**Kick-off: pool floor cleaning robot**

We supply brands that sell online to owners of small in-ground pools. They want a corded robot that cleans the pool floor in one unattended cycle. Walls and waterline are out of scope.

**Supply.** It runs from the existing poolside unit: 24 V DC, 150 W, with the only button and a 90-minute timer. The robot needs 10 m of reach from it.

**Cleaning**
- A floor of 30 m², passed over five times on average per cycle, with slopes up to 12°.
- At least 15 m³/h through the filter.
- Hold back dirt down to 0.1 mm, and store 3.5 litres of it.
- It must find new headings by itself.

**Environment.** Chlorinated or salted water to 35 °C, full sun, 2 m depth, IP68.

**Handling**
- At most 7.5 kg dry, and 500 × 420 × 320 mm without the free cable, so that it ships as one parcel.
- Thrown in, it must settle the right way up.
- Owners will lift it by one side while it is full of water: allow 195 N at the grip, at whatever angle it hangs. They will also haul on the cable: allow 130 N.
- Emptying must need no tools, and no turning over of a wet robot.

**Parcels and returns.** The packed robot must survive a 0.8 m drop. Most returns of such products are for worn treads or clogged filters, so the owner must be able to change both with household tools.

**Volume and cost.** 10,000 a year. It will retail at about $450, so the robot with its cable must leave the factory at no more than $130, tooling apart. Processes and suppliers are open.

---

## What 90 minutes and 150 W allow

Five passes over 30 m² is 150 m² of swath. An intake 169 mm wide at 15 m/min sweeps 0.169 × 15 × 90 = 228 m², which leaves time for turning.

On a 12° slope the robot, about 1.35 kg heavy in water, needs 13.2 N × sin 12° = 2.8 N, plus an estimated 5 N of drag. That is 7.8 N at the treads, or 0.62 N m on wheels of 80 mm radius. Travel is cheap; pumping takes nearly all the power.

## One motor or three

| Question | Option | Verdict |
|---|---|---|
| Drive | Pump motor and two wheel motors | Steers freely, but adds two motors and two reversing drives against a $130 cost |
| | **One reversing motor for pump and wheels** | Chosen |
| | Sideways jet, no driven wheels | About 11 N of jet would cover 7.8 N, but would no longer press the robot down |
| Dirt store | Bag under the floor | The wet robot must be turned over |
| | **Two baskets lifted out from above** | Chosen |
| Pumping in both senses | Fixed propeller | Pumps backward through the filters at each reversal |
| | Radial impeller | Needs a collecting casing; the bridge has under 6 mm beside the duct |
| | **Blades that swing over** | Chosen |

The motor stands upright in a sealed box between the baskets, propeller above and worm below. The baskets reach down to 35 mm above the pool floor, so no axle can cross the hull. Each wheel turns on its own 10 mm stub axle.

## Water up, dirt kept

Water enters two slots whose lips run 12 mm above the floor, lifts silicone flaps in the baskets and leaves through the grille. The flaps fall shut when the flow stops.

The propeller runs at 2,700 rpm in a 65 mm duct. At 22.5 mm radius a blade moves at 6.4 m/s, and 28° of pitch gives 3.4 m/s of advance. At 60% of that, 2.0 m/s × 2,750 mm² = 20 m³/h. The upward jet presses the robot down with 5.6 kg/s × 2.0 m/s = 11 N.

Each blade hangs on a trunnion and swings 124° on reversal, so the water always goes up.

## Getting from 2,700 rpm to a walking pace

A single-start worm drives a 38-tooth bronze wheel; a 17-tooth pinion then drives a 41-tooth gear inside each rear wheel. Together that is 91.6:1, 29.5 rpm and 14.8 m/min. The gear's tip radius of 64.5 mm fits inside the rim.

- **Torque:** 0.62 N m at the wheels is 0.26 N m at the cross shaft. With a worm efficiency of 0.40 the motor gives 0.26 / (38 × 0.40) = 0.017 N m of its rated 0.34.
- **Jams:** a tolerance ring slips at 2 N m. That limits the bronze teeth to 2 / 0.0152 = 132 N, and stays under the one-way bearings' 2.5 N m if the slip torque scatters by less than 25%, which the supplier must confirm.
- **Holding:** the worm's 3.8° lead angle is below the friction angle of about 5.7°, so it should hold on a slope. Nose down, it holds only the left wheel; the right one can roll ahead on its freewheel.

## Steering without a steering motor

The left half shaft is pinned to the clutch hub and drives both ways. The right one is driven through a one-way bearing, and a second one in the case holds it in reverse. Forward, both wheels pull straight. Backward, only the left wheel drives and the robot swings round, at an estimated 17° a second with the tyres slipping sideways; pure rolling would give 37°. The length of the reversal, 3 to 10 s, sets the next heading.

The price is that it cannot back straight and always turns the same way. The cable therefore needs a swivel.

## Keeping the box dry and cool

Four lip seals guard three shaft exits: two for the propeller, one for each half shaft. They are of a 2 bar type and see 0.2 bar at 2 m. O-rings close the hood on the case and on the motor cap.

At its rating the motor draws 24 × 5.2 = 125 W and delivers 96 W, so 29 W is heat. An aluminium cap on the motor stands in the propeller's inflow. Cap (1.9 K/W) and box (3 K/W) in parallel give 1.16 K/W, or 34 K over the water: 69 °C in water of 35 °C, while the motor's protector opens at 120 °C.

Four ribs tie the box's mounting towers to the side walls, because the pinions' bushes sit in those walls and the 2.5 mm floor flexes.

## Landing on its wheels

Two foam floats sit high under the bridge. A 155 × 14 × 30 mm stainless bar of 0.49 kg lies on the hull floor behind the motor, where it also loads the driven wheels.

## Materials and processes at 10,000 a year

| Pieces | Material | Process |
|---|---|---|
| Hull, side housings, deck, bridge, grille cover, handles, flap bars, wheels, hub caps | ASA, for sun | Injection moulded; hull seats drilled |
| Baskets; lids | PP; clear PC | Injection moulded, baskets onto their filter panels |
| Filter panels; flaps | Fabric; silicone | Die-cut |
| Treads, rings, intake seals, strain relief | EPDM | Pressed in moulds |
| Gear case, hood, cable clamp, propeller | PP-GF30 | Injection moulded; bearing and seal seats bored |
| Pinions, wheel bushes, pivot lugs; wheel gears | Acetal; PBT-GF30 | Injection moulded |
| Half shafts; stub axles; ballast | Stainless 316 | Turned and ground; headed; sawn |
| Worm; clutch hub; worm wheel | 16MnCr5; 11SMnPb30; phosphor bronze | Turned; wheel hobbed |
| Motor cap; motor plate | 6061-T6; galvanised DX51D | Turned and anodised; stamped |
| Floats; control board | Foam; FR4 | Moulded; machine-placed |

The volume carries moulds, and moulded gears and bushes serve the cost aim. Moulding asks for even walls, mostly 2.5 mm, and draft. The hull needs a slide on each side for its axle bosses. Wheels need two slides for the tyre grooves. The baskets need a lifter in the core for each pocket that takes a lid hook.

**Bought:** motor, 608 bearing, two CSK8 one-way bearings, tolerance ring, pinion bushes, seals, connectors, fasteners, and 12 m of floating cable with its swivel.

## Cable and leads

The 12 mm cable enters the bridge through a rubber strain relief. Under it, a screwed clamp bites into the jacket, so a pull does not reach the plug. A loop of slack leads to a sealed plug on the box. On the board, the supply and motor headers have different pitches, so their plugs cannot be swapped.

## Building and opening it

1. Build the sealed unit on the bench: clutch, half shafts, seals, motor, board, hood, propeller.
2. Lower it into the hull and push the pinions on through the side walls. They line the unit up before it is screwed down.
3. Add the deck, carrying handles and bridge, plug in the cable through a basket opening, then fit side housings and wheels.
4. Drop in the baskets.

For service, the baskets lift out. Rings and treads stretch off outward over their flanges.

## Against the brief

| Target | Verdict |
|---|---|
| 500 × 420 × 320 mm | Met: 449 × 366 × 282, over the tall hub cap and the strain relief |
| 7.5 kg dry | Met by estimate: 6.5 kg |
| 24 V, 150 W | Met: 125 W in running, and 144 W in short peaks, at a current limit of 6 A. A limit of 6.3 A would let them reach 151 W; 6 A leaves 4% for error in measuring the current, and the tolerances of the shunt and its reading have yet to be summed against that |
| 10 m reach | Met: 12 m of cable, which reaches about 11 m out when taut at 2 m depth |
| Five passes over 30 m² | 7.6 by sum, less reversing time; random coverage to be tested |
| New headings unaided | Turning rate to be tested; not met when backing up a 12° slope, as the next line shows |
| 12° slope | Forward, to be tested; backing uphill, not met by sum: the driven wheels carry about 0.61 × 13.2 + 11 / 2 = 13.6 N, so the treads need friction of 7.8 / 13.6 = 0.57; backing uphill on one wheel takes 7.8 / 6.8 = 1.15, more than wet rubber gives, so there it will slip: the load on that wheel or the way of turning must change |
| 15 m³/h | 20 by sum at the motor's full 24 V, of which the cable takes about 1.6 V; to be tested. Gaps round the baskets' rims let some water bypass the intakes |
| Dirt to 0.1 mm | To be tested: the cloth holds 59 µm. The lid hooks sit in pockets closed by 1.5 mm of wall on the outside, since open windows would leave slits of 0.3 mm. The latch bears on the wall round its window: it is moulded 0.5 mm farther out, and the lid can shift 0.2 mm before its hooks' legs meet the outer wall, so 0.5 − 0.2 = 0.3 mm of spring is left to press it on. A trial with 0.1 mm sand must show that it seals there |
| 3.5 litres | Met: 244 × 74 × 138 mm less 0.4 for the flaps' swing is 2.1 litres a basket, 4.2 in all |
| IP68 at 2 m; water and sun | To be tested |
| Lands wheels down | To be tested: the estimated margin between the centres of mass and buoyancy is only 7 mm, to be worked out again from weighed pieces |
| 195 N lift, 130 N cable pull | To be tested; the bridge is weakest beside the duct, where its stress must be calculated before release |
| 0.8 m parcel drop | To be tested |
| Emptying without tools or turning over | Met: a basket lifts out by its handle once its catches let go at about 18 N, and a thumb frees the lid with about 8.5 N |
| Owner changes treads and filters | Met for the treads, by hand, as they need stretch only 4% to clear the flange; the filter panels are moulded in, so a filter is changed as a whole basket |
| 10,000 a year | Met by the choice of processes |
| $130 | Not costed; quotes for the motor, the cable and the other pieces are needed to settle it |

The one-way bearing in the gear case relies on a press fit in plastic. Its grip after creep in warm water needs an endurance test.

design.py (build123d, millimetres) builds the pieces and their assembly, and ends with product, the parts list, where each made piece names the folder of its shop programs. Its other words: bodies: what moves as one, the first standing still; joins: how the copies of a body hold; joints: a tree, each at 0 in the pose drawn; stops: copies that meet at the end of a range; couples: gears, screws, belts and cables; followers: pushed along until they touch; rolls: how it runs on the floor; cables: drawn only; order: each copy with the way it comes from, and how far; show: about six seconds of the product at work; along: threaded on before the wire is fixed; limbs: a latch, tab or flap that bends as part of its piece; carries: the load of its use; yearly: how many are made in a year; spec: the ratings, loads, sizes and flows of such a product; drives: what moves each axis. Part 1 of 3:

FILE: design.py
import math
from bisect import bisect
from functools import cache
from itertools import accumulate

from build123d import *

# x runs along the axles (the cable side is +x), y along the travel (the front is -y), z up.
WALL, DRAFT, GAP = 2.5, 1.5, 0.3
BIG, SMALL = 3.5, 2.9  # tapping screws, A4
M4_HOLE, M4_SINK = 4.5, 9
PILOT, CLEAR, BOSS = {BIG: 2.7, SMALL: 2.3}, {BIG: 3.9, SMALL: 3.3}, {BIG: 7.4, SMALL: 6.2}

# Wheels; their own z runs outward from the rim's inner edge
WHEEL_R, AXLE_Y, RIM_X = 80, 103, 177
AXLE_Z = WHEEL_R
RIM_R, TREAD_Z, TREAD_W, TREAD_RIBS, RIB_H = 72, 3, 22, 45, 2
RING_R, RING_W, LIP_R, CAP_R, CAP_Z, DISC_R = 77.5, 6, 65.5, 62, 27, 25
BUMPER_R, BUMPER_Z = 26, 64
RIM_FLANGE, RING_SEAT_R, BEAD_W = 1.5, 64.5, 2  # the tread lies between two flanges, and the ring in a groove behind the lip
STRETCH = 0.978  # treads and rings are made smaller than their seats
WEB_Z, HUB_D, HUB_Z, CAP_HOOKS = 16.5, 20, (1, 17.5), 3
BUSH_D, BUSH_L, BUSH_FLANGE = 13, 5, (16, 1.5)
AXLE_D, AXLE_BOSS_D, AXLE_BOSS_X, CLIP_X, AXLE_END_X = 10, 17, 176, 198.4, 201.5
STUBS = [(-1, -AXLE_Y), (-1, AXLE_Y), (1, AXLE_Y), (1, -AXLE_Y)]  # side and y of the four axles

# Hull
FLOOR_Z, HULL_X, HULL_Y, HULL_CORNER, HULL_BOW, HULL_LEAN, BELLY_R = 25, 159, 150, 25, 1400, 4, 55
NOSE_X, NOSE_Y, NOSE_R, NOSE_KNEE, NOSE_ROUND = 66, 163.5, 58, (176.8, 156), 3.6
EDGE_Z, EDGE_R, BAND_H = 166, 830, 6  # the arc on which the white deck meets the grey hull
BARREL = [(66, 58), (95, 65.6), (130, 69.2), (167, 70)]  # x and radius of the poles of its side
BARREL_END_X, FLUTE, FLUTE_D, FLUTE_ANGLES = 175, [(92, 63.7), (156, 69.6)], 16, (-36, -18, 0, 18, 36)
PLATE_X, PLATE_TOP, PANEL_X, PANEL_KNEE_Z, ARCH_R = 166, 165, 191, 62, 86
PANEL_FOOT_X, PANEL_FOOT_Z, GUARD_X, GUARD_Y = 179, 18, 170.5, 69
HOUSING_SCREWS = [(s * 52, z) for s in (-1, 1) for z in (30, 141)]  # y, z
TROUGH_Y, JOURNAL_X, AXLE_RIB_Y = (37.5, 117), 154, 10
SLEEVE_X, SLEEVE_D, SLEEVE_L, SLEEVE_FLANGE = 159.2, 18, 6, (24, 1)  # the bush of each pinion in the side wall
BRACKETS = [(9, 88), (26, 128)]  # under the shelf: y, and the height at which each runs out
INTAKE_X, INTAKE_Y, INTAKE_LIP_Z, COLLAR_Z = 84, (73, 93), 12, 36
GASKET_Z, FUNNEL_Z, FUNNEL_W, GUIDE_X, GUIDE_Z = (31, 43), 44.4, 6.5, 104, (46, 60)  # seal on the collar, mouth of the chimney, ribs that lead a basket in
TOWER_RIB_Z, TOWER_RIB_TOP = 62, {-1: 152, 1: 72}  # a rib from each tower of the motor unit: its height there, and at the wall on each side
DRAIN_X, DRAIN_Y = 86, -10
BALLAST, BALLAST_AT, BALLAST_PITCH, BALLAST_HOLE = (155, 14, 30), (20.5, 49.5), 110, 8.5

# Deck: half width, half length, radius of the sides, of the ends and of the corners
DECK, OPENING = (195, 177.5, 900, 900, 58), (174, 159.5, 3000, 880, 40)
DECK_Z, DECK_ROUND, SEAM_X, TAB_X, TAB_Z = 211, 7, 127, 59, 160
LABEL_W, LABEL_Z, DIMPLE, DIMPLE_D = 61, (187, 204), (58, 164.5), 6.5
TRIM_SCREW, RAIL_SCREW = (100, 163.5), (171.5, 137)
ARCH_Y, ARCH_Z, ARCH_FOOT_Z, ARCH_CORNER, RAIL_H = 123, 255.5, 214.5, 5, 10
SILL_X, SILL_Z, SILL_SEAT_Z, SILL_WALL, SILL_SCREW_Y, SEAM_LEAN = 182, 194.5, 192.5, 4, 31.5, 0.4
GRIP = [(0, 232), (28, 229.5), (53, 222), (70, 211.5), (80, 202), (79, 197), (68, 195.3), (35, 194.6), (0, SILL_Z)]
LUG_X, LUG_T, HANDLE_LUGS = 165.5, 3.6, [(0, 72, 177), (100, 20, 183.5)]  # inside each carrying handle: y, width and underside
LUG_SCREWS = [(y, lug[2]) for y, lug in zip((14, 100), HANDLE_LUGS)]  # y, and the top of the post
LEDGE_W = 3  # round each opening, for the basket's skirt to close on
ARCH_SCREWS = [(47, 238.3, 190), (102, 203, 176)]  # y, z, x of the head's seat
BRIDGE_Y, BRIDGE_Z, BRIDGE_R, COVER_X, SKIRT_H = 38, 237, 385, 70, 15
GRILLE_D, GRILLE_HUB_D, VANES, VANE_PROUD, DUCT_Z = 65, 16, 16, 0.7, 199
CABLE_X, CABLE_D, RELIEF_D, RELIEF_FLANGE_D, RELIEF_KNEE_Z, RELIEF_LEAN, RELIEF_L = 73, 12, 20.4, 40, 242, 15, 39
NECK_X, NECK_D, TAIL_D, TAIL_Z = 77.5, 21, 16, -33
CLAMP_Z, CLAMP_TEETH, CLAMP_BITE, CLAMP_SCREW, CLAMP_EAR, CLAMP_BOSS, CLAMP_GAP = (-27.5, -46), (-37, -42.5), 1, (12, -38), 4, 10, 0.6  # along the cable
COVER_SCREW, COVER_BOSS_Z, COLLAR_FOOT_Z = (50, 22), 223, 222
BRIDGE_SCREW, EAR_X, EAR_Z, EAR_L, EAR_T, KEEL_Y, KEEL_H = (167.5, 43.5), 162, 182, 5, 3, 27, 26
FLOAT_X, FLOAT_Z = (100, 152), 185

# Baskets, lids and their handles, drawn at the rear
DOME = [(30, 239.5, 199), (60, 240, 200.5), (90, 236.5, 202.5), (120, 229, 204.5), (146, 218.5, 207), (170, 206, 205)]  # y, z in the middle, z at x = 185
LID_X, LID_Y, LID_WALL = 158, (47, 146), 2.2
POCKET_X, POCKET_Y, POCKET_Z, WELL_X, WELL_Y, WELL_Z = 86, (84.5, 134.5), 215, 59, (56, 117), 203
PIVOT_X, PIVOT_Y, PIVOT_Z, PIVOT_D, LUG_W = 72, 95, 223, 3, 12
HANDLE_L, HANDLE_W, HANDLE_T, HANDLE_REST = 38, 18, 12, 3
BASKET_Z, BASKET_WALL, BASKET_X, BASKET_Y, BASKET_LEAN = 35, 2, 120, (58.8, 125.2), (2.5, 2.8, 4.4)  # at its floor; lean of the ends, inner and outer wall
PANES_X, PANES_Z, BAR_W, PANE_TOP_Z = [(11, 63), (66, 107)], (46, 102, 160), 3, (222, 186)
PANE_R = 420
NOTCH_X, NOTCH_W, NOTCH_Z, TONGUE_W, TONGUE_T = 65, 9.4, 231.5, 7, 1.3  # a tongue hangs in each notch of the skirt
CATCH_Z, DETENT = 220.6, (36.2, 219)  # the bridge's edge under which it clicks; y and z of its bump
GUSSETS = [(35, 51.5), (68, 73.5)]  # under the lid: x, and the y from which each runs to the dish
LATCH_W, LATCH_Z, LATCH_BARB, BUTTON_W, BUTTON_PROUD = 16, (196, 214), 1.5, 4, 3  # the lid's latch shows in a window of the basket's centre post
HOOK_X, HOOK_W, HOOK_Z, HOOK_BARB, HOOK_COVER = 115, 7, (186, 192), 1.3, (136.7, 138.2)  # the lid's two hooks, in pockets of the outer wall; inner and outer y of the skin that closes each
MESH_T, MESH_LAND = 0.5, 4
CHIMNEY_Z, FLAP_X, FLAP_Y, FLAP_L, FLAP_W, FLAP_T, FLAP_PITCH, FLAP_EDGE, FLAP_HOLE = 62, 43, 73.3, 84, 29, 1, 56, 4.8, 3.2

# Drive: worm 1:38 in grease, then 17:41 in the water
WORM_M, WORM_D, WORM_L, WORM_TEETH, WORM_WHEEL_W, WORM_BORE = 0.8, 12, 20, 38, 8, 13.5
CLUTCH_W, CLUTCH_X, CLUTCH_HUB_D, CLUTCH_HUB_X, CUP_D, CUP_RELIEF = 9, 6, 12, -11, 27, (17, 0.5)  # the hub's cup takes a CSK8 one-way bearing, 8 x 22 x 9
GEAR_M, PINION_TEETH, GEAR_TEETH, GEAR_X, GEAR_W, GEAR_RIM, GEAR_BOLT_R = 3, 17, 41, 167, 8, 7, 35
SHAFT_Y = (WORM_D + WORM_M * WORM_TEETH) / 2
SHAFT_Z = AXLE_Z - math.sqrt((GEAR_M * (PINION_TEETH + GEAR_TEETH) / 2) ** 2 - (AXLE_Y - SHAFT_Y) ** 2)
SHAFT_D, SHAFT_X, CROSS_PIN_X, CROSS_PIN_D, JOURNAL_D = 8, 150, -6, 3, 16
CROSS_PIN_L, CROSS_PIN_FIT, BEARING_FIT = 16, 0.02, 0.005  # the pin is tight in the cross shaft, and passes the shoulder of the bearing's seat; k5 in the 608
SHANK_D = 7.94  # the steering shaft outside its circlip, which slides through the one-way bearings with its chrome on
SLOT_W, SLOT_L, SLOT_LEAD = CROSS_PIN_D + 0.05, 7, 0.8  # in the clutch hub's end, for the cross pin
SHAFT_FLAT, FLAT_L, FLAT_TAPER = 3.1, 29, 0.6  # two flats at each end taper as the pinion's bore does, and so bear all along
SHAFT_TAP = (9, 12)  # depth of the M4 thread in each outer end, and of its hole
SEAL_LEAD, RUN_OUT, CLUTCH_FIT = (6.5, 2), 12, 0.015  # tip and length of the cone, and the flats' run-out angle, that lead a seal on (DIN 3760); n6 in the one-way bearings
HELIX = math.degrees(math.asin(WORM_M / WORM_D))
LEAD = math.pi * WORM_M

# Sealed motor unit
CASE_X, CASE_Y, CASE_R, CASE_WALL, TRAY_Z, JOINT_Z, FLANGE_W, FLANGE_T = (-53, 109), 42.5, 12, 3, 65, 74, 11.7, 4
SUMP_X, SUMP_Y, SUMP_Z, SEAT_X, SEAT_D, SEAT_W = 19.5, (-13.5, 41.6), 28, 20.5, 22, 7  # the seats take a 608 bearing on the left and a CSK8 on the right
SEAL_X, SEAL_D, SEAL_W, SEAT_FIT = 31, 24, 7, 0.05  # shoulder for an 8 x 24 x 7 seal, and how far its seat is bored under size
RING_FIT = 0.1  # the same for the outer rings of bearing and backstop, which the plastic must still grip when it is warm and has crept
MOUTH_X, SEAL_BOSS_D = SEAL_X + SEAL_W, SEAL_D + 6.4
CIRCLIP_X, CIRCLIP_GROOVE = {-1: SEAT_X + SEAT_W + 0.2, 1: SEAT_X + CLUTCH_W + 0.2}, (7.6, 0.9)  # on each side, for DIN 471 8 x 0.8
CORD, GROOVE_W, GROOVE_H, GROOVE_OUT = 2.5, 3.3, 1.95, 2
HOOD_Z, HOOD_COLLAR_Z, STEP_X, STEP_Z, HOOD_LEAN, SOCKET_D, SOCKET_HOLE, SOCKET_Z = 180.5, 186, 42, 135, 3, 16, 16.25, 114
POST_Z, PLATE_T, PLATE_SCREW, MOTOR_BOLTS_D, MOTOR_PILOT_D = 76, 2, (38, 24), 40, 22
DOWEL_D, DOWEL_L, DOWEL_HOLE, DOWELS = 4, 8, (3.97, 7), [(-26, -27), (26, -27)]  # they set the worm's centre distance
MOTOR_D, MOTOR_L, MOTOR_TIP_D, MOTOR_FLAT, RPM = 63, 95, 6, 2.2, 2700
MOTOR_Z = POST_Z + PLATE_T
MOTOR_TOP, SHAFT_CONE_Z = MOTOR_Z + MOTOR_L, (197, 200.7)  # the cone leads the seals on and seats the propeller
COOLER_T, COOLER_D, COOLER_TIP_D, COOLER_Z, COOLER_BOLTS_D, COOLER_PLAY = 4, 40, 29, (13.5, 21), 52, 0.5  # the motor cap: flange, boss, cone
COOLER_CORD, COOLER_GROOVE, COOLER_RING_Z, COOLER_HOLE = 3, (35.8, 4), 9.3, 12  # for an O-ring 35 x 3
BOARD_X, BOARD_Z, BOARD_L, BOARD_W, BOARD_T, BOARD_CORNER, BOARD_HOLE = 74, 80, 56, 68, 1.6, 3, (23.5, 29.5)
HEADERS, VH_PITCH, VH_END, VH_TOP = [(19, 0), (-20, 0)], 3.96, 1.95, 16.5  # JST VH headers on the board: supply, motor
SUPPLY_PITCH, MOTOR_PITCH = VH_PITCH, 2 * VH_PITCH  # the motor's header has three ways and no middle post, so that neither plug mates with the other's header
CASE_SCREWS = [(x, s * (CASE_Y + 7.8)) for x in (-38, 6, 50, 94) for s in (-1, 1)] + [(x, y) for x in (CASE_X[0] - 7.8, CASE_X[1] + 7.8) for y in (-17, 17)]
CASE_FEET = [(x, y) for x in (CASE_X[0] - 14, CASE_X[1] + 14) for y in (-41, 41)]
PROP_Z, PROP_R, PROP_HUB_R, PROP_HUB_H, PROP_CAP_H, BLADES, PITCH, CHORD = 207, 31.2, 13.5, 8, 4, 3, 28, 20
TRUNNION_D, FINGER_R, FINGER_X, PEG_D, PEG_R = 4.4, 5.4, (7, 9.6), 5, 8.8

ACROSS = Plane.YZ  # lays a shape's z along the axles: its x and y become y and z
SIDES = (Rot(0, 0, 0), Rot(0, 0, 180))


def tan(angle):
    return math.tan(math.radians(angle))


def polar(r, angle):
    return r * math.cos(math.radians(angle)), r * math.sin(math.radians(angle))


def four(x, y):
    return [(a * x, b * y) for a in (-1, 1) for b in (-1, 1)]


def block(x0, x1, y0, y1, z0, z1):
    return Solid.make_box(abs(x1 - x0), abs(y1 - y0), abs(z1 - z0), Plane((min(x0, x1), min(y0, y1), min(z0, z1))))


def rod(d, z0, z1, x=0, y=0, draft=0):
    """A boss or a pin, d across at z0, that narrows toward z1."""
    plane, h = Plane((x, y, z0), x_dir=(1, 0, 0), z_dir=(0, 0, z1 - z0)), abs(z1 - z0)
    return Solid.make_cone(d / 2, d / 2 - h * tan(draft), h, plane) if draft else Solid.make_cylinder(d / 2, h, plane)


def pilot(size, mouth, end, x=0, y=0):
    """The cored hole for a tapping screw."""
    return rod(PILOT[size] + 0.1, mouth, end, x, y, 0.6)


def path(*points):
    """A closed outline of lines; a pair of points in a list is an arc through the first to the second."""
    edges, here = [], points[0]
    for p in (*points[1:], points[0]):
        end = p[1] if isinstance(p, list) else p
        if math.dist(here, end) > 1e-7:
            edges.append(Edge.make_three_point_arc(here, *p) if isinstance(p, list) else Edge.make_line(here, end))
        here = end
    return Wire(edges)


def oblong(x0, x1, y0, y1, r, d=0):
    """A rectangle with round corners, grown by d."""
    points = []
    for k, (x, y) in enumerate(((x1 - r, y1 - r), (x0 + r, y1 - r), (x0 + r, y0 + r), (x1 - r, y0 + r))):
        a, b, c = [(x + u, y + v) for u, v in (polar(r + d, 90 * k + t) for t in (0, 45, 90))]
        points += [a, [b, c]]
    return path(*points)


def cushion(ax, ay, side_r, end_r, r, d=0):
    """An outline with bowed ends, bowed or straight sides and round corners, grown by d."""
    cx, cy = ax - r, ay - r
    for _ in range(20):
        cy = ay - end_r + math.sqrt((end_r - r) ** 2 - cx ** 2)
        cx = ax - side_r + math.sqrt((side_r - r) ** 2 - cy ** 2) if side_r else cx
    low, high = math.degrees(math.asin(cy / (side_r - r))) if side_r else 0, math.degrees(math.acos(cx / (end_r - r)))
    a, b, c = [(cx + u, cy + v) for u, v in (polar(r + d, t) for t in (low, (low + high) / 2, high))]
    q = lambda p, sx, sy: (sx * p[0], sy * p[1])
    side = lambda s: [(s * (ax + d), 0), q(a, s, s)] if side_r else q(a, s, s)
    return path(a, [b, c], [(0, ay + d), q(c, -1, 1)], [q(b, -1, 1), q(a, -1, 1)], side(-1), [q(b, -1, -1), q(c, -1, -1)], [(0, -ay - d), q(c, 1, -1)], [q(b, 1, -1), q(a, 1, -1)], side(1))


def bowed_x(plan, y):
    """How far out such an outline lies at y."""
    return max(v.X for v in cushion(*plan).intersect(Edge.make_line((0, y), (300, y))).vertices())


def taper(low, z0, high, z1):
    """The solid between two like outlines at two heights; straight edges give flat faces."""
    low, high = Pos(0, 0, z0) * low, Pos(0, 0, z1) * high
    flat = lambda a, b: Face(Wire.make_polygon([a @ 0, a @ 1, b @ 1, b @ 0]))
    walls = [flat(a, b) if a.geom_type == GeomType.LINE else Shell.make_loft([Wire([a]), Wire([b])], ruled=True).face() for a, b in zip(low.edges(), high.edges())]
    return Solid(Shell([Face(low), *walls, Face(high)]))


def prism(outline, z0, z1):
    return Solid.extrude(Face(Pos(0, 0, z0) * outline), (0, 0, z1 - z0))


def pad(x0, x1, y0, y1, r, z0, z1, draft=0, d=0):
    """A block with round corners, as given at z0, that narrows toward z1."""
    return taper(oblong(x0, x1, y0, y1, r, d), z0, oblong(x0, x1, y0, y1, r, d - abs(z1 - z0) * tan(draft)), z1)


def rib(x0, x1, t, z0, z1, y=0, draft=0.6):
    """A rib along x, t thick at its root z0."""
    s = abs(z1 - z0) * tan(draft)
    return taper(path((x0, y - t / 2), (x1, y - t / 2), (x1, y + t / 2), (x0, y + t / 2)), z0, path((x0 + s, y - t / 2 + s), (x1 - s, y - t / 2 + s), (x1 - s, y + t / 2 - s), (x0 + s, y + t / 2 - s)), z1)


def turned(*points, angle=360):
    """Revolves an outline of radii and heights about z."""
    return Solid.revolve(Plane.XZ * Face(path(*points)), angle, Axis.Z)


def keyed(d, flat):
    """A round outline with a flat on its +x side."""
    h = math.sqrt(d * d / 4 - flat * flat)
    return path((flat, h), [(-d / 2, 0), (flat, -h)])


def two_flats(d, flat):
    """A round outline with a flat on its +x and its -x side."""
    h = math.sqrt(d * d / 4 - flat * flat)
    return path((flat, h), [(0, d / 2), (-flat, h)], (-flat, -h), [(0, -d / 2), (flat, -h)])


def teeth(module, count, backlash):
    """Involute teeth of 20 degrees, one of them on +x."""
    pitch = module * count / 2
    base, root, tip = pitch * math.cos(math.radians(20)), pitch - 1.25 * module, pitch + module
    roll = lambda r: math.degrees(math.sqrt(r * r / base ** 2 - 1) - math.acos(base / r))
    half = lambda r: math.degrees((math.pi * module / 2 - backlash) / (2 * pitch)) + roll(pitch) - roll(max(r, base))
    foot, points = base if base > root + 0.1 else root, []
    for k in range(count):
        at = lambda r, side: polar(r, 360 * k / count + side * half(r))
        points += [at(root, -1), at(foot, -1), [at(pitch, -1), at(tip, -1)], at(tip, 1), [at(pitch, 1), at(foot, 1)], at(root, 1)]
    return path(*points)


# ---- Hull and side housings

def edge_z(y):
    return EDGE_Z + EDGE_R - math.sqrt(EDGE_R ** 2 - y * y)


def above_edge(h):
    """All that lies more than h above the arc of the deck's lower edge."""
    return ACROSS * prism(path((-230, edge_z(230) + h), [(0, EDGE_Z + h), (230, edge_z(230) + h)], (230, 320), (-230, 320)), -260, 260)


def hull_x(z):
    return HULL_X + (z - FLOOR_Z) * tan(DRAFT)


@cache
def hull_body(d):
    """The tub with the centre panel at each end, grown by d."""
    plan = lambda z: cushion(hull_x(z), HULL_Y + (z - FLOOR_Z) * tan(HULL_LEAN), None, HULL_BOW, HULL_CORNER, d)
    r = BELLY_R + d
    q = lambda side, angle: (side * (AXLE_Y + polar(r, angle)[0]), AXLE_Z + polar(r, angle)[1])
    belly = ACROSS * prism(path(q(1, -90), [q(1, -45), q(1, 0)], (190, 220), (-190, 220), q(-1, 0), [q(-1, -45), q(-1, -90)]), -200, 200)
    back, r, (knee_y, knee_z) = DECK[3] - DECK[1], NOSE_R + d, NOSE_KNEE
    centre = back + NOSE_Y - NOSE_R
    nose = Pos(0, -back) * Rot(0, 0, 80) * turned(
        (centre - 4 - d, AXLE_Z - r), (centre, AXLE_Z - r), [(centre + polar(r, 45)[0], AXLE_Z - polar(r, 45)[1]), (centre + r, AXLE_Z)],
        [(back + NOSE_Y + 4 + d, (AXLE_Z + knee_z) / 2), (back + knee_y + d, knee_z)], (back + knee_y + 0.6 + d, 205), (centre - 4 - d, 205), angle=20)
    wide = lambda z: NOSE_X + d + (z - FLOOR_Z) * tan(2)
    nose &= Plane.XZ * prism(path((-wide(0), 0), (wide(0), 0), (wide(220), 220), (-wide(220), 220)), -200, 200)
    if d <= 0:
        cheeks = [f for f in nose.faces() if f.geom_type == GeomType.PLANE and abs(f.normal_at().X) > 0.9]
        nose = nose.solid().fillet(NOSE_ROUND + d, [e for f in cheeks for e in f.edges() if e.center().Y > AXLE_Y + 10 and e.center().Z < 200])
    return (taper(plan(15), 15, plan(200), 200) & belly) + nose + SIDES[1] * nose


def drain_screws():
    return [(s * DRAIN_X + k * FLAP_PITCH / 2, DRAIN_Y) for s in (-1, 1) for k in (-1, 1)]


def ballast_screws():
    return [(BALLAST_AT[0] + s * BALLAST_PITCH / 2, BALLAST_AT[1]) for s in (-1, 1)]


def deck_screws():
    return four(*TRIM_SCREW) + four(*RAIL_SCREW)


def lug_screws():
    return [(side * LUG_X, s * y, z) for side in (1, -1) for y, z in LUG_SCREWS for s in (-1, 1)]


def both_ends(*shapes):
    return [turn * shape for turn in SIDES for shape in shapes]


def tab_notch():
    return Plane.XZ * prism(path((1.7 - TAB_X, TAB_Z - GAP), (TAB_X - 1.7, TAB_Z - GAP), (TAB_X + 1.2, 200), (-TAB_X - 1.2, 200)), 168, 200)


def troughs(d):
    """Over the axles the shelf dips to the band's lower edge, so that the mould's slides can leave; grown by d."""
    floor = Pos(DECK[0], 0) * Rot(0, -0.6, 0) * Pos(-DECK[0], 0) * above_edge(-BAND_H - 0.15 - d)
    out = min(d, -1.2)
    y0, y1 = TROUGH_Y[0] - d, TROUGH_Y[1] + d
    room = floor & (ACROSS * prism(path((y0 + 1, 155), (y1 - 1, 155), (y1, 185), (y0, 185)), 140, 210))
    dip = room & taper(cushion(*DECK, out - 1.6), 150, cushion(*DECK, out - 0.8), 195)
    return both_ends(dip, dip.mirror(Plane.XZ))


def intake(d, z0, z1, draft):
    return pad(-INTAKE_X, INTAKE_X, *INTAKE_Y, 5, z0, z1, draft, d)


def journal_pad():
    """Thickens a side wall round the pinion's bush."""
    return pad(JOURNAL_X, HULL_X + 0.6, SHAFT_Y - 13, SHAFT_Y + 13, 1, FLOOR_Z + 1, SHAFT_Z + 12, 0.6) & hull_body(-1)


def axle_ribs():
    """Inside the right wall, on either side of both axles."""
    side = Plane.XZ * prism(path((HULL_X - 22, 0), (170, 0), (170, 118), (HULL_X - 2, 118), (HULL_X - 20, AXLE_Z + 8)), -150, 150)
    return [rib(120, 170, 3, FLOOR_Z + 1, 119, y + s * AXLE_RIB_Y) & side & hull_body(-1) for y in (-AXLE_Y, AXLE_Y) for s in (-1, 1)]


def tower_rib(x, y):
    """Hangs a tower of the motor unit on its side wall, so that the half shafts stay in line with their bushes when the floor flexes."""
    s = 1 if x > 0 else -1
    wall, top = s * (HULL_X + 2), TOWER_RIB_TOP[s]
    side = Plane.XZ * prism(path((x, 0), (wall, 0), (wall, top), (x, TOWER_RIB_Z)), -60, 60)
    return rib(-170, 170, 1 + 2 * (top - FLOOR_Z) * tan(0.6), FLOOR_Z + 1, top + 1, y) & side & hull_body(-1)


def bracket(y, low):
    """Under the shelf, behind the side panel; it leads the pull of a carrying handle into the wall."""
    top = EDGE_Z - 1
    side = Plane.XZ * prism(path((HULL_X, low), (hull_x(low), low), (PANEL_X - 4.1, top - 4), (PANEL_X - 4, top), (HULL_X, top)), -50, 50)
    return rib(HULL_X - 5, PANEL_X, 1.2 + 2 * (top - low) * tan(0.6), top, low - 1, y) & side


def basket_guide(x):
    """A rib on the floor, with a fork that leads the basket's foot in before its chimney meets the collar."""
    (knee, top), low = GUIDE_Z, BASKET_Z - 0.5
    prong = lambda k, s: [*[(basket_size(z)[k] + s * out, z) for out, z in ((0.4, low), (0.4, knee), (5.5, top), (7.5, top))], (basket_size(top)[k] + s * 8.5, FLOOR_Z)]
    fork = ACROSS * prism(path(*prong(1, -1), *prong(2, 1)[::-1]), x - 2, x + 2)
    return fork & (Pos(x, 0) * Rot(0, 0, 90) * rib(40, 145, 2.2, FLOOR_Z + 1, top + 1)) & hull_body(-1)


TOWER_Z, PILLAR_Z, PILOT_L, BALLAST_TOP = JOINT_Z - FLANGE_T, SILL_Z - SILL_WALL + 0.2, 12, FLOOR_Z + WALL + BALLAST[2]


def make_hull(drilled=True):
    floor = FLOOR_Z + WALL
    with BuildPart() as hull:
        # The shelf that carries the deck, with its dark band, and the tub
        add(taper(cushion(*DECK, -1.6), 150, cushion(*DECK, -0.8), 195) & above_edge(-BAND_H))
        add(taper(cushion(*DECK, -WALL - 0.8), 150, cushion(*DECK, -WALL - 1.4), 195) - above_edge(-WALL), mode=Mode.SUBTRACT)
        add([hull_body(0), *troughs(0)])
        add([above_edge(0), *troughs(-WALL)], mode=Mode.SUBTRACT)
        # Outer bosses for the axles and the side housings, and brackets under the shelf
        add([*[ACROSS * rod(AXLE_BOSS_D + 1, s * (hull_x(AXLE_Z) - 1), s * AXLE_BOSS_X, y, AXLE_Z, 1) for s, y in STUBS],
             *both_ends(*[bracket(s * y, low) for y, low in BRACKETS for s in (-1, 1)]),
             *[ACROSS * rod(BOSS[SMALL] + 0.4, s * (hull_x(z) - 1), s * PLATE_X, y, z, 1) for s in (-1, 1) for y, z in HOUSING_SCREWS]])
        add([hull_body(-WALL), *both_ends(tab_notch())], mode=Mode.SUBTRACT)
        # Intakes with lip and collar, guides for the baskets, ribs beside the axles, towers of the motor unit with their ribs, posts of ballast, handles and bridge
        add([*both_ends(*[intake(WALL + GAP, FLOOR_Z + 1, z, 1) for z in (INTAKE_LIP_Z, COLLAR_Z)], basket_guide(-GUIDE_X), basket_guide(GUIDE_X)),
             journal_pad(), journal_pad().mirror(Plane.YZ), *both_ends(*axle_ribs()),
             *[rod(BOSS[BIG] + 1, EDGE_Z - 3.8, EDGE_Z - 1, x, y) + rod(BOSS[BIG] + 0.4, EDGE_Z - 1.5, EAR_Z, x, y, 1) for x, y in four(*BRIDGE_SCREW)],
             *[rod(BOSS[SMALL], floor - 1, FLOOR_Z + 8, x, y, 1) for x, y in drain_screws()],
             *[rod(BALLAST_HOLE - 0.7, floor - 1, BALLAST_TOP - 0.3, x, y, 0.6) for x, y in ballast_screws()],
             *[rod(13, floor - 1, TOWER_Z, x, y, 3) + tower_rib(x, y) for x, y in CASE_FEET],
             *[rod(9, edge_z(y) - 1, PILLAR_Z, x, y, 1.5) + rib(x - 5.5 - 3.5 * (x < 0), x + 5.5 + 3.5 * (x > 0), 2, edge_z(y) - 1, edge_z(y) + 6.5, y) for x, y in four(SILL_X, SILL_SCREW_Y)],
             *[rod(BOSS[BIG] + 0.6, edge_z(y) - (BAND_H - 1.4 if abs(y) > TROUGH_Y[0] else 1), z, x, y, 1) for x, y, z in lug_screws()],
             *[rod(8.6, edge_z(y) - 3.3, edge_z(y) + 1, x, y) for x, y in deck_screws()]])
        add([*both_ends(intake(0.5, INTAKE_LIP_Z - 1, COLLAR_Z + 1, 0.6)),
             *[pad(s * DRAIN_X + k * 19 - 8, s * DRAIN_X + k * 19 + 8, DRAIN_Y + 5, DRAIN_Y + 20, 2, FLOOR_Z - 1, floor + 1) for s in (-1, 1) for k in (-1.5, -0.5, 0.5, 1.5)],
             *[pilot(SMALL, FLOOR_Z - 1, FLOOR_Z + 9, x, y) for x, y in drain_screws()],
             *[rod(8.6, FLOOR_Z - 1, TOWER_Z - PILOT_L, x, y, 3) + pilot(BIG, TOWER_Z + 1, TOWER_Z - PILOT_L - 1, x, y) for x, y in CASE_FEET],
             *[rod(4.8, EDGE_Z - 5, PILLAR_Z - PILOT_L, x, y, 1.5) + pilot(BIG, PILLAR_Z + 1, PILLAR_Z - PILOT_L - 1, x, y) for x, y in four(SILL_X, SILL_SCREW_Y)],
             *[rod(4.4, FLOOR_Z - 1, BALLAST_TOP - PILOT_L - 1, x, y, 1) + pilot(BIG, BALLAST_TOP + 1, BALLAST_TOP - PILOT_L - 2, x, y) for x, y in ballast_screws()],
             *[pilot(BIG, z + 1, z - 10.5, x, y) for x, y, z in lug_screws()],
             *[pilot(BIG, EAR_Z + 1, EAR_Z - PILOT_L - 1, x, y) for x, y in four(*BRIDGE_SCREW)],
             *[rod(CLEAR[BIG], edge_z(y) - 4, edge_z(y) + 2, x, y) for x, y in deck_screws()]], mode=Mode.SUBTRACT)
        # Holes through the side walls; the seats of axles and bushes are cored narrow and drilled
        add([*[ACROSS * rod(SLEEVE_D - (0 if drilled else 0.5), s * (HULL_X + 3), s * (JOURNAL_X - 1), SHAFT_Y, SHAFT_Z, 0 if drilled else 0.6) for s in (-1, 1)],
             *[ACROSS * rod(SLEEVE_FLANGE[0] + 0.6, s * SLEEVE_X, s * (HULL_X + 3), SHAFT_Y, SHAFT_Z, -3) for s in (-1, 1)],
             *[ACROSS * pilot(SMALL, s * (PLATE_X + 1), s * (hull_x(z) - WALL - 0.6), y, z) for s in (-1, 1) for y, z in HOUSING_SCREWS],
             *[ACROSS * rod(AXLE_D - (0.1 if drilled else 0.5), s * (AXLE_BOSS_X + 1), s * (STUB_X - 0.5), y, AXLE_Z, 0 if drilled else 0.6) for s, y in STUBS]], mode=Mode.SUBTRACT)
    return hull.part


def make_ballast():
    """With it the robot is 1.35 kg heavy in water, 61% of that on the driven wheels, and its centre of mass lies 7 under that of buoyancy, so that it lands on its wheels."""
    with BuildPart() as bar:
        Box(*BALLAST, align=(Align.CENTER, Align.CENTER, Align.MIN))
        with GridLocations(BALLAST_PITCH, 0, 2, 1):
            Hole(BALLAST_HOLE / 2)
    return bar.part


def barrel(d, start=-128, end=100):
    """The barrel inboard of a rear wheel, grown by d; its z lies along the axle."""
    side = Edge.make_bezier(*[(r + d, x) for x, r in BARREL])
    (x0, r0), (x1, r1) = BARREL[0], BARREL[-1]
    r2, x2 = (r1 + d + 0.3, BARREL_END_X + 1) if d < 0 else (r1 + d - 0.2, BARREL_END_X)
    corners = [(r1 + d, x1), (r2, x2), (20, x2), (20, x0), (r0 + d, x0)]
    outline = Wire([side, *(Edge.make_line(p, q) for p, q in zip(corners, corners[1:]))])
    lower, upper = [Pos(AXLE_Y, AXLE_Z) * Rot(0, 0, a) * Solid.revolve(Plane.XZ * Face(outline), b - a, Axis.Z) for a, b in ((start, 0), (0, end))]
    return lower + upper


def flute(angle):
    """A long, shallow scoop in a barrel: a rod laid along a chord of its side."""
    (x0, r0), (x1, r1) = FLUTE
    lean = math.degrees(math.atan2(r1 - r0, x1 - x0))
    return Pos(AXLE_Y, AXLE_Z) * Rot(0, 0, angle) * Pos(r0, 0, x0) * Rot(0, lean, 0) * rod(FLUTE_D, -10, x1 - x0 + 10, FLUTE_D / 2)


def side_panel(d):
    """The raised panel between the wheels, grown by d; its foot falls back and closes under the pinion."""
    back, low = PLATE_X + (1 if d == 0 else -1), PANEL_FOOT_Z - d
    slope = (PANEL_X - PANEL_FOOT_X) / (PANEL_KNEE_Z - PANEL_FOOT_Z)
    side = ACROSS * prism(path((low, back), (190, back), (190, PANEL_X + d), (PANEL_KNEE_Z - d / 6, PANEL_X + d), (low + 0.3, PANEL_FOOT_X + 1.05 * d - d * slope)), -70, 70)
    side &= pad(-62, 62, 0, 200, 3, back - 1, PANEL_X + 1, DRAFT) if d == 0 else block(-69, 69, 0, 200, 150, 200)
    return side - [rod(2 * (ARCH_R - d - 6 * tan(DRAFT)), PLATE_X - 6, PANEL_X + 1, y, AXLE_Z, -DRAFT) for y in (-AXLE_Y, AXLE_Y)]


def pinion_room():
    return pad(-45, 45, PANEL_FOOT_Z + WALL + 0.1, SHAFT_Z + 31, 4, PLATE_X - 1, GEAR_X + GEAR_W + 1, 2)


def under_hull():
    """Here a barrel ends, and only a narrow hoop runs on to the lower screw"""
    return Plane.XZ * prism(path((30, 0), (AXLE_Y + 2.6, 0), (AXLE_Y + 0.2, BARREL[-1][0]), (30, BARREL[-1][0])), -70, 10)


def make_side_housing():
    """Drawn with its z along the axles."""
    upright, (foot_y, foot_z) = ACROSS.to_local_coords, HOUSING_SCREWS[2]
    shell = barrel(0) - barrel(-WALL, -133, 105) - [flute(a) for a in FLUTE_ANGLES] - upright(hull_body(GAP)) - under_hull()
    with BuildPart() as housing:
        # The plate behind the wheels
        with BuildSketch(Plane.XY.offset(PLATE_X)):
            Polygon((-124, 132), (-50, 78), (50, 78), (124, 132), (124, PLATE_TOP), (-124, PLATE_TOP), align=None)
            Polygon((foot_y - 2, foot_z - 3), (foot_y + 13, foot_z - 10), (foot_y + 22, foot_z - 12.5), (foot_y + 22, foot_z - 5), (foot_y + 8, foot_z + 3), align=None)
            mirror(about=Plane.YZ)
            with Locations((-AXLE_Y, AXLE_Z), (AXLE_Y, AXLE_Z)):
                Circle(BARREL[-1][1] - WALL + 0.6, mode=Mode.SUBTRACT)
            with Locations(*HOUSING_SCREWS):
                Circle(4.5)
                Circle(CLEAR[SMALL] / 2, mode=Mode.SUBTRACT)
        extrude(amount=WALL)
        add(side_panel(0))
        add(rib(-GUARD_Y, GUARD_Y, 3, PLATE_X + 1, GUARD_X, PANEL_FOOT_Z + 1.8))  # keeps fingers out of the gears
        add(upright(Pos(DECK[0], 0) * Rot(0, 0.6, 0) * Pos(-DECK[0], 0) * above_edge(-BAND_H - 1)), mode=Mode.SUBTRACT)
        add(side_panel(-WALL) + pinion_room(), mode=Mode.SUBTRACT)
        add([shell, shell.mirror(Plane.YZ)])
    return housing.part


# ---- White deck: end trims, side rails and carrying handles

def deck_plan(z, d):
    return cushion(*DECK, d + (184 - z) * tan(1))


@cache
def opening(d, z0=150, z1=250):
    return taper(cushion(*OPENING, d + (z0 - 195) * tan(0.7)), z0, cushion(*OPENING, d + (z1 - 195) * tan(0.7)), z1)


def handle_room(d):
    """What the carrying handles take out of the rim, grown by d."""
    wide = lambda z: ARCH_Y + d + (z - ARCH_FOOT_Z) * tan(0.7)
    room = (above_edge(RAIL_H - d) & (ACROSS * prism(path((-wide(150), 150), (wide(150), 150), (wide(300), 300), (-wide(300), 300)), -250, 250))).solid()
    return room.fillet(ARCH_CORNER + d, room.edges().filter_by(Axis.X).sort_by(Axis.Z)[:2])


@cache
def rim_body(d):
    """The rim all round the deck, grown by d; it rises toward the feet of the carrying handles."""
    top, rise = DECK_Z + d, ARCH_FOOT_Z - DECK_Z
    ramp = lambda s, t: (s * (ARCH_Y + 20 - 20 * t), top + rise * t * t)
    sky = ACROSS * prism(path((200, top), ramp(1, 0), [ramp(1, 0.6), ramp(1, 1.2)], ramp(-1, 1.2), [ramp(-1, 0.6), ramp(-1, 0)], (-200, top), (-200, 300), (200, 300)), -250, 250)
    body = (taper(deck_plan(150 + d, d), 150 + d, deck_plan(230, d), 230) - sky - handle_room(-d)).solid()
    brow = [e for e in body.edges() if e.center().Z > top - 0.01 and e.geom_type != GeomType.LINE and max(abs(e.center().X), abs(e.center().Y)) > 150]
    return body.fillet(DECK_ROUND + d, brow)


def seam_wedge(x0, x1):
    s = lambda z: (DECK_Z - z) * tan(0.6)
    return Plane.XZ * prism(path((x0 + s(130), 130), (x1 - s(130), 130), (x1 - s(250), 250), (x0 + s(250), 250)), -220, 220)


def tab():
    return Plane.XZ * prism(oblong(-TAB_X, TAB_X, TAB_Z, 200, 4), -200, -165) & (Plane.XZ * prism(path((-TAB_X + 2.2, TAB_Z - 1), (TAB_X - 2.2, TAB_Z - 1), (TAB_X - 0.1, 190), (-TAB_X + 0.1, 190)), -200, -165))


def ledge(d):
    """Under a basket's skirt the rim's inner wall steps into the opening: that step less a wall of d, at the rear"""
    start = lambda z: ARCH_Y + 0.2 + d + (z - ARCH_FOOT_Z) * tan(0.7)
    end = ACROSS * prism(path((start(155), 155), (165, 155), (165, 210), (start(210), 210)), -180, 180)
    return ((opening(0.9 * d + 1, 145, 215) - opening(0.9 * d - LEDGE_W, 140, 220)) & end) & under_dome(SKIRT_H + 0.03 + d)


@cache
def rim_shell():
    ring = (rim_body(0) - opening(0)).solid()
    inside = [e for e in ring.edges() if e.center().Z > DECK_Z - 0.01 and abs(e.center().Y) > ARCH_Y + 1 and opening(0.5).is_inside(e.center())]
    return ring.fillet(2, inside) + both_ends(ledge(0)) - (rim_body(-WALL) - opening(WALL - 0.3, 140, 260)) - both_ends(ledge(WALL))


def label_field():
    return Plane.XZ * prism(oblong(-LABEL_W / 2, LABEL_W / 2, LABEL_Z[0], LABEL_Z[1] - 0.5, 2), -DECK[1] - 30, -DECK[1] + 2)


def make_end_trim():
    with BuildPart() as trim:
        add(rim_shell() & seam_wedge(-SEAM_X, SEAM_X) & block(-200, 200, 100, 200, 100, 300))
        add(block(-200, 200, 100, 200, 100, 200) - above_edge(0.1) - (tab() - opening(8)), mode=Mode.SUBTRACT)
        # Shallow field for the label, and two dimples on top
        add([rod(DIMPLE_D, DECK_Z + 0.1, DECK_Z - 0.4, s * DIMPLE[0], DIMPLE[1], 45) for s in (-1, 1)], mode=Mode.SUBTRACT)
        add(label_field() - taper(deck_plan(180, -0.5), 180, deck_plan(210, -0.5), 210), mode=Mode.SUBTRACT)
        for x in (-TRIM_SCREW[0], TRIM_SCREW[0]):
            add(rod(BOSS[BIG] + 0.4, DECK_Z - 1.5, edge_z(TRIM_SCREW[1]) + 1, x, TRIM_SCREW[1], 0.6))
            add(pilot(BIG, edge_z(TRIM_SCREW[1]), DECK_Z - WALL - 0.2, x, TRIM_SCREW[1]), mode=Mode.SUBTRACT)
    return trim.part


def make_side_rail():
    with BuildPart() as rail:
        add(rim_shell() & seam_wedge(SEAM_X + 0.1, 250) & above_edge(0.1))
        for s in (-1, 1):
            x, y = RAIL_SCREW[0], s * RAIL_SCREW[1]
            add(rod(BOSS[BIG] + 0.4, DECK_Z - 1.5, edge_z(y) + 1, x, y, 0.6))
            add(pilot(BIG, edge_z(y), DECK_Z - WALL - 1.5, x, y), mode=Mode.SUBTRACT)
            add(rod(9.2, EDGE_Z, EDGE_Z + 15, SILL_X, s * SILL_SCREW_Y), mode=Mode.SUBTRACT)
    return rail.part


def arch_section(y, d, side, past):
    """Half of a carrying handle's section, less a wall of d: the inner half (-1) or the cover's (1). It reaches past the seam."""
    t, low = abs(y) / ARCH_Y, EDGE_Z - 1 - d
    top = ARCH_Z - (ARCH_Z - ARCH_FOOT_Z) * t ** 2.3
    slope, lean = (ARCH_Z - ARCH_FOOT_Z) * 2.3 * t ** 1.3 / ARCH_Y, 0.18 - 0.2 * t ** 6
    outer = lambda z: bowed_x(DECK, y) + lean * (z - edge_z(y) - RAIL_H)
    crest, knee = Vector(outer(top) - 3.4 - 4 * t ** 8, y, top), Vector(SILL_X - 5.5 * SEAM_LEAN, y, SILL_Z - 5.5)
    top -= d * math.hypot(1, min(slope, 0.6))
    crest, knee = knee + (crest - knee) * ((top - knee.Z) / (crest.Z - knee.Z)) - Vector(side * past, 0, 0), knee - Vector(side * past, 0, 0)
    brow, full, at = top - DECK_ROUND + d * 0.7 + (side < 0) * 3.5 * t ** 6, 0.6 + (side < 0) * 0.28 * t ** 6, lambda x, z: Vector(x, y, z)
    if side > 0:
        flank = [at(outer(z) - d * (1.02 + 0.08 * t ** 4), z) for z in (low, brow)]
    else:
        foot, high = bowed_x(OPENING, y) + d * (1 + 0.1 * t ** 4), brow - low
        flank = [at(foot, low), at(foot, low + 0.36 * high), at(foot, low + 0.57 * high), at(foot + 15 * (1 - t ** 2.2) + 0.1 * d, brow)]
    corner = flank[-1] + (flank[-1] - flank[-2]) * ((top - brow) / (flank[-1].Z - flank[-2].Z))
    rest = [crest, knee, at(knee.X, low), flank[0]]
    return Wire([Edge.make_bezier(*flank), Edge.make_bezier(flank[-1], flank[-1] + (corner - flank[-1]) * full, crest + (corner - crest) * full, crest), *(Edge.make_line(p, q) for p, q in zip(rest, rest[1:]))])


@cache
def arch_half(d, side, past=0):
    reach = ARCH_Y + 1 + d / 4
    return Solid.make_loft([arch_section(reach * k / 10, d, side, past) for k in range(-10, 11)])

@cache
def grip_hole(d):
    """The hand hole, grown by a wall of d; it flares to both sides of the seam, and less at the sill."""
    edge = Edge.make_spline(GRIP + [(-y, z) for y, z in GRIP[-2:0:-1]], periodic=True)
    fine = [(edge @ (k / 600), (edge % (k / 600)).cross(Vector(0, 0, -1))) for k in range(600)]
    run = list(accumulate(((p + n * 9) - (q + m * 9)).length for (p, n), (q, m) in zip(fine, fine[1:] + fine[:1])))
    spots, rings = [fine[bisect(run, run[-1] * k / 40)] for k in range(40)], []
    for u in range(-24, 25, 12):
        grown = [p + n * (d * (1 + (SILL_WALL / WALL - 1) * max(-n.Y, 0) ** 4) + (0.04 + 0.003 * d) * (1 - 0.4 * max(-n.Y, 0) ** 2) * u * u) for p, n in spots]
        rings.append(Wire([Edge.make_spline([(SILL_X + SEAM_LEAN * (p.Y - SILL_Z) + u, p.X, p.Y) for p in grown], periodic=True, parameters=list(range(41)))]))
    return Solid.make_loft(rings)


def sill_counterbores():
    return [rod(7.6, SILL_SEAT_Z, SILL_Z + 3, SILL_X, y) for y in (-SILL_SCREW_Y, SILL_SCREW_Y)]


def arch_shell(side):
    shell = (arch_half(0, side) - grip_hole(0) - (arch_half(WALL, side, 1) - grip_hole(WALL))) & handle_room(-0.1)
    hole = rod(CLEAR[BIG], PILLAR_Z - 1, SILL_Z) + rod(9, EDGE_Z, PILLAR_Z)
    if side > 0:  # the cover has the larger part of each hole, which opens toward the seam
        hole += [block(-5, 0, -CLEAR[BIG] / 2, CLEAR[BIG] / 2, PILLAR_Z - 1, SILL_SEAT_Z), block(-5, 0, -4.5, 4.5, EDGE_Z, PILLAR_Z)]
    return shell - [Pos(SILL_X, y) * hole for y in (-SILL_SCREW_Y, SILL_SCREW_Y)] - sill_counterbores()


def arch_screws():
    return [(s * y, z, x) for y, z, x in ARCH_SCREWS for s in (-1, 1)]


def fin(edge, thick, x0, x1):
    """A strip under an edge of y and z, that thins from x0 to x1."""
    s, (first, *middle, last) = abs(x1 - x0) * tan(0.6), edge
    outline = lambda d: [(first[0] + d, first[1]), *middle, (last[0] - d, last[1])]
    section = lambda d: path(*[(y, z - d) for y, z in outline(d)], *[(y, z - thick + d) for y, z in outline(d)[::-1]])
    return ACROSS * Solid.make_loft([Pos(0, 0, x0) * section(0), Pos(0, 0, x1) * section(s)], ruled=True)


def skirt_z(x, y):
    """How high the lower edge of a basket's skirt lies."""
    return max(v.Z for v in under_dome(SKIRT_H).intersect(Edge.make_line((x, y, 100), (x, y, 250))).vertices())


def make_carry_handle(drilled=True):
    wall = OPENING[0] + 1.5
    seat = fin([(y, skirt_z(bowed_x(OPENING, y) - 0.6, y) - 0.07) for y in (BRIDGE_SCREW[1] + EAR_L + 0.5, 68, 86, 104, ARCH_Y - 0.8)], 2, wall, wall - 10) - opening(-LEDGE_W)
    lugs = [fin([(y - w / 2, z + LUG_T + 0.1), (y + w / 2, z + LUG_T + 0.1)], LUG_T + 0.2, wall, LUG_X - 4.5) for out, w, z in HANDLE_LUGS for y in {-out, out}]
    with BuildPart() as handle:
        add(arch_shell(-1))
        # Ledges for the baskets, and lugs that are screwed to the hull over its wall, 29 from the cover's foot, against the tilt of a lift by one handle
        add(Compound([seat, seat.mirror(Plane.XZ), *lugs]) & opening(1.2))
        if drilled:
            add([rod(CLEAR[BIG], z - 1, z + LUG_T + 1, x, y) for x, y, z in lug_screws() if x > 0], mode=Mode.SUBTRACT)
        add(Compound([ACROSS * rod(10, x + 2, x - 12, y, z, -1) for y, z, x in arch_screws()]) & arch_half(WALL / 2, -1, 1))
        add([ACROSS * (rod(6.4, x, x - 14, y, z, -1) + rod(CLEAR[SMALL], x - 1, x + 3, y, z)) for y, z, x in arch_screws()], mode=Mode.SUBTRACT)
    return handle.part


def make_handle_cover():
    with BuildPart() as cover:
        add(arch_shell(1))
        add(Compound([ACROSS * (rod(BOSS[SMALL] - 0.4, x + 2, x + 22, y, z, -1) - pilot(SMALL, x + 1, x + 11.5, y, z)) for y, z, x in arch_screws()]) & arch_half(WALL / 2, 1, 9))
    return cover.part


# ---- Bridge, grille and cable entry

def bridge_z(x):
    return BRIDGE_Z - BRIDGE_R + math.sqrt(BRIDGE_R ** 2 - x * x)


def under_bridge(depth):
    """All that lies more than depth under the bridge's top."""
    r = BRIDGE_R - depth
    z = BRIDGE_Z - BRIDGE_R + math.sqrt(r * r - 190 ** 2)
    return Plane.XZ * prism(path((-190, z), [(0, BRIDGE_Z - depth), (190, z)], (190, 120), (-190, 120)), -80, 80)


def vent():
    return rod(3, 215, 240, -COVER_X), rod(12, 215, 240, -COVER_X) - under_bridge(0.8)


def keel(y):
    """A deep rib that follows the bridge's arch."""
    section = Plane.YZ * Face(path((y - 0.85, BRIDGE_R - 1), (y + 0.85, BRIDGE_R - 1), (y + 0.55, BRIDGE_R - KEEL_H), (y - 0.55, BRIDGE_R - KEEL_H)))
    return Pos(0, 0, BRIDGE_Z - BRIDGE_R) * Rot(0, -30, 0) * Solid.revolve(section, 60, Axis.Y) & block(1.5 - OPENING[0], OPENING[0] - 1.5, -40, 40, EAR_Z, 250)


def ear_room(z0, z1):
    """The four corners where the bridge is screwed down; the baskets' rims hide them."""
    return [block(x * EAR_X, x * 180, y * (BRIDGE_Y - 1.6), y * 80, z0, z1) for x, y in four(1, 1)]


def catch_notches():
    """In the bridge's skirt and ledge, where the baskets' tongues click in."""
    return [pad(x - NOTCH_W / 2 - 0.4, x + NOTCH_W / 2 + 0.4, y - 3.6, y + 3.6, 1, CATCH_Z - 8, CATCH_Z, 3) for x, y in four(NOTCH_X, BRIDGE_Y + 0.9)]


def make_bridge():
    end, sunk, (screw_x, screw_y) = OPENING[0] - 0.6, WALL + 0.1, BRIDGE_SCREW
    recess = lambda grow: block(-COVER_X - grow, COVER_X + grow, -50, 50, 200, 250)
    with BuildPart() as bridge:
        add(pad(-end, end, -BRIDGE_Y - 0.3, BRIDGE_Y + 0.3, 3.5, 175, 245, 0.6) & under_bridge(0))
        room = pad(-end, end, -BRIDGE_Y - 0.3, BRIDGE_Y + 0.3, 3.5, 174, 245, 0.6, -1.9) & under_bridge(WALL)
        add(room - (recess(WALL) - under_bridge(sunk + WALL)), mode=Mode.SUBTRACT)
        # A ledge along each side closes on the basket's skirt; it is narrower over the screws. The ends close on the handles' lugs
        step = pad(1 - EAR_X, EAR_X - 1, BRIDGE_Y - 1.5, BRIDGE_Y + LEDGE_W, 1, 175, 230, 0.6) + pad(0.8 - end, end - 0.8, BRIDGE_Y - 1.4, BRIDGE_Y + 2, 1, 176, 229, 0.6)
        step -= [block(x - NOTCH_W / 2 + 0.1, x + NOTCH_W / 2 - 0.1, 30, 50, 170, 240) for x in (-NOTCH_X, NOTCH_X)]
        mid, side = [skirt_z(x, BRIDGE_Y + 0.5) - 0.03 for x in (0, 175)]
        add(both_ends(step & (Plane.XZ * prism(path((-175, side), [(0, mid), (175, side)], (175, 170), (-175, 170)), -50, -30))))
        add([recess(0.1) - under_bridge(sunk), under_bridge(SKIRT_H) - ear_room(EAR_Z, 200), block(-185, 185, -70, 70, 160, HANDLE_LUGS[0][2] + LUG_T + 0.1), *catch_notches()], mode=Mode.SUBTRACT)
        # Two keels, four ears, the duct round the propeller, the collar of the strain relief, cups for the grille cover, bosses for the floats
        add([keel(s * KEEL_Y) - (recess(1) - under_bridge(sunk + 1)) for s in (-1, 1)])
        add([pad(x - 5.4, x + 5.4, *sorted((s * (BRIDGE_Y - 1.2), s * (screw_y + EAR_L))), 1, EAR_Z, EAR_Z + EAR_T, 1) for x in (-screw_x, screw_x) for s in (-1, 1)])
        posts = [s * sum(FLOAT_X) / 2 for s in (-1, 1)]
        add(Compound([rod(GRILLE_D + 4, 240, DUCT_Z, draft=0.6), *[rod(11.4, 235, COVER_BOSS_Z - 2, x, y, 1) for x, y in four(*COVER_SCREW)]]) & under_bridge(sunk + 1))
        add((rod(NECK_D + 5, 235, COLLAR_FOOT_Z, NECK_X, 0, 1) & under_bridge(1)) - (block(0, COVER_X + 1, -50, 50, 200, 250) - under_bridge(sunk + 1)))
        add(Compound([rod(BOSS[BIG] - 0.4, FLOAT_Z, 230, x, 0, -0.6) for x in posts]) & under_bridge(1))
        add([rod(GRILLE_D + 0.2, DUCT_Z - 1, 241, draft=0.6), rod(NECK_D + 0.2, 232, COLLAR_FOOT_Z - 1, NECK_X, 0, 0.6), vent()[0],
             *[rod(BOSS[SMALL] + 0.3, COVER_BOSS_Z, 240, x, y, -1.5) + rod(CLEAR[SMALL], 215, 230, x, y) for x, y in four(*COVER_SCREW)],
             *[pilot(BIG, FLOAT_Z - 1, FLOAT_Z + 26, x) for x in posts], *[rod(CLEAR[BIG], EAR_Z - 1, EAR_Z + EAR_T + 1, x, y) for x, y in four(*BRIDGE_SCREW)]], mode=Mode.SUBTRACT)
        add(vent()[1], mode=Mode.SUBTRACT)
    return bridge.part


def make_grille_cover():
    r = GRILLE_D / 2
    with BuildPart() as cover:
        add((block(-COVER_X, COVER_X, -BRIDGE_Y + 0.3, BRIDGE_Y - 0.3, 200, 250) & under_bridge(0)) - under_bridge(WALL))
        add([rod(GRILLE_D, 220, 240), rod(NECK_D + 0.2, 220, 240, NECK_X), *vent()], mode=Mode.SUBTRACT)
        # The vanes stand a little proud, and run out on the cover
        h, top, crown = GRILLE_HUB_D / 2, BRIDGE_Z + VANE_PROUD, under_bridge(-VANE_PROUD) - (under_bridge(WALL - 0.2) - rod(GRILLE_D - 3, 240, 225, draft=3))
        add(Compound([Rot(0, 0, 360 * k / VANES) * rib(h - 1.5, r + 2, 2.4, 238, 229.5, draft=2) for k in range(VANES)]) & crown)
        add(turned((0, top + 0.8), (h - 3, top + 0.8), (h, top + 0.1), (h - 0.3, 229), (h - 2.2, 229), (h - 2.5, BRIDGE_Z - 2), (0, BRIDGE_Z - 2)))
        add(Compound([rod(BOSS[SMALL] - 0.2, COVER_BOSS_Z, 240, x, y, -1) - pilot(SMALL, COVER_BOSS_Z - 1, bridge_z(x) - 2.2, x, y) for x, y in four(*COVER_SCREW)]) & under_bridge(1))
    return cover.part


def relief_boot():
    """Where the ribbed boot stands on its flange."""
    return Pos(CABLE_X, 0, RELIEF_KNEE_Z) * Rot(0, -RELIEF_LEAN, 0)


def relief_bore(beyond):
    """Close on the cable in the tail, and a little wider toward the boot's end."""
    return rod(CABLE_D, TAIL_Z - beyond, 0) + rod(CABLE_D, 0, RELIEF_L + beyond, draft=-0.3)


def make_strain_relief():
    """Drawn with its z along the cable. The flange lies on the bridge, a bead on the neck snaps in under it, and the cable clamp holds its tail."""
    r, neck, foot, own = RELIEF_FLANGE_D / 2, NECK_D / 2, COLLAR_FOOT_Z, relief_boot().inverse()
    seat = Pos(CABLE_X, 0, bridge_z(CABLE_X)) * Rot(0, math.degrees(math.asin(CABLE_X / BRIDGE_R)), 0)
    with BuildPart() as relief:
        add(own * seat * turned((0, -1), (r, -1), (r, 1.2), (r - 1, 2), (15.5, 2.6), (15, 4.2), (13, 4.6), (12.5, 6.2), (0, 6.2)))
        add(rod(RELIEF_D + 1.2, -15, RELIEF_L, draft=2.2))
        add(own * under_bridge(0), mode=Mode.SUBTRACT)
        add(own * Pos(NECK_X, 0) * turned((0, foot - 4), (neck - 0.5, foot - 4), (neck + 1.2, foot - 1), (neck + 1.2, foot), (neck - 0.05, foot), (neck - 0.05, 231.5), (0, 231.5)))
        add(rod(TAIL_D, -23, TAIL_Z))
        # Slots, turned a quarter from one to the next, let the boot bend
        for k in range(7):
            z = 3.5 + 4.7 * k
            add([Rot(0, 0, 90 * k + a) * block(2.5, 14, -14, 14, z, z + 2.1) for a in (0, 180)], mode=Mode.SUBTRACT)
        add(relief_bore(1), mode=Mode.SUBTRACT)
    return relief.part


def clamp_screws():
    return [(s * CLAMP_SCREW[0], CLAMP_SCREW[1]) for s in (-1, 1)]


def clamp_half():
    """Half of the cord grip, with its z along the cable. It holds the strain relief's tail, bites into the jacket with two teeth, and is too wide for the hole in the bridge."""
    (top, low), tail, r, split = CLAMP_Z, TAIL_D / 2 - 0.3, CABLE_D / 2, CLAMP_GAP / 2
    bite = [p for z in CLAMP_TEETH for p in ((r, z + 1), (r - CLAMP_BITE, z + 0.3), (r - CLAMP_BITE, z - 0.3), (r, z - 1.5))]
    shell = turned((0, top), (tail + WALL, top - 0.3), (tail + WALL, TAIL_Z - 1), (r + WALL, TAIL_Z - 3.5), (r + WALL, low + 0.3), (0, low))
    bore = turned((0, top + 1), (tail, top + 1), (tail, TAIL_Z - 0.2), (r, TAIL_Z - 0.4), *bite, (r, low + 1), (r + 1.6, low - 1), (0, low - 1))
    ears = ACROSS * pad(-CLAMP_SCREW[0] - 5, CLAMP_SCREW[0] + 5, low + 0.5, top - 0.5, 1, split, CLAMP_EAR, 1)
    return (shell & block(split, 20, -20, 20, low - 1, top + 1)) + ears - bore


def make_cable_clamp():
    with BuildPart() as clamp:
        add(clamp_half())
        add([ACROSS * rod(BOSS[BIG] + 0.2, CLAMP_EAR - 1, CLAMP_BOSS, y, z, 1) for y, z in clamp_screws()])
        add([ACROSS * pilot(BIG, 0, CLAMP_BOSS + 1, y, z) for y, z in clamp_screws()], mode=Mode.SUBTRACT)
    return clamp.part


def make_clamp_saddle():
    with BuildPart() as saddle:
        add(clamp_half())
        add([ACROSS * rod(CLEAR[BIG], 0, CLAMP_EAR + 1, y, z) for y, z in clamp_screws()], mode=Mode.SUBTRACT)
    return saddle.part


def make_float():
    with BuildPart() as foam:
        add(pad(*FLOAT_X, 1.5 - KEEL_Y, KEEL_Y - 1.5, 6, FLOAT_Z, 230, 2) & under_bridge(WALL))
        add(rod(BOSS[BIG] + 0.2, FLOAT_Z - 1, 230, sum(FLOAT_X) / 2, 0, -1), mode=Mode.SUBTRACT)
    return foam.part


# ---- Baskets, lids and lid handles

@cache
def under_dome(depth):
    """All that lies more than depth under the top of a lid and its rim."""
    return Solid.make_loft([Plane.XZ.offset(-y) * path((-185, side - depth), [(0, mid - depth), (185, side - depth)], (185, 10 - depth), (-185, 10 - depth)) for y, mid, side in DOME])
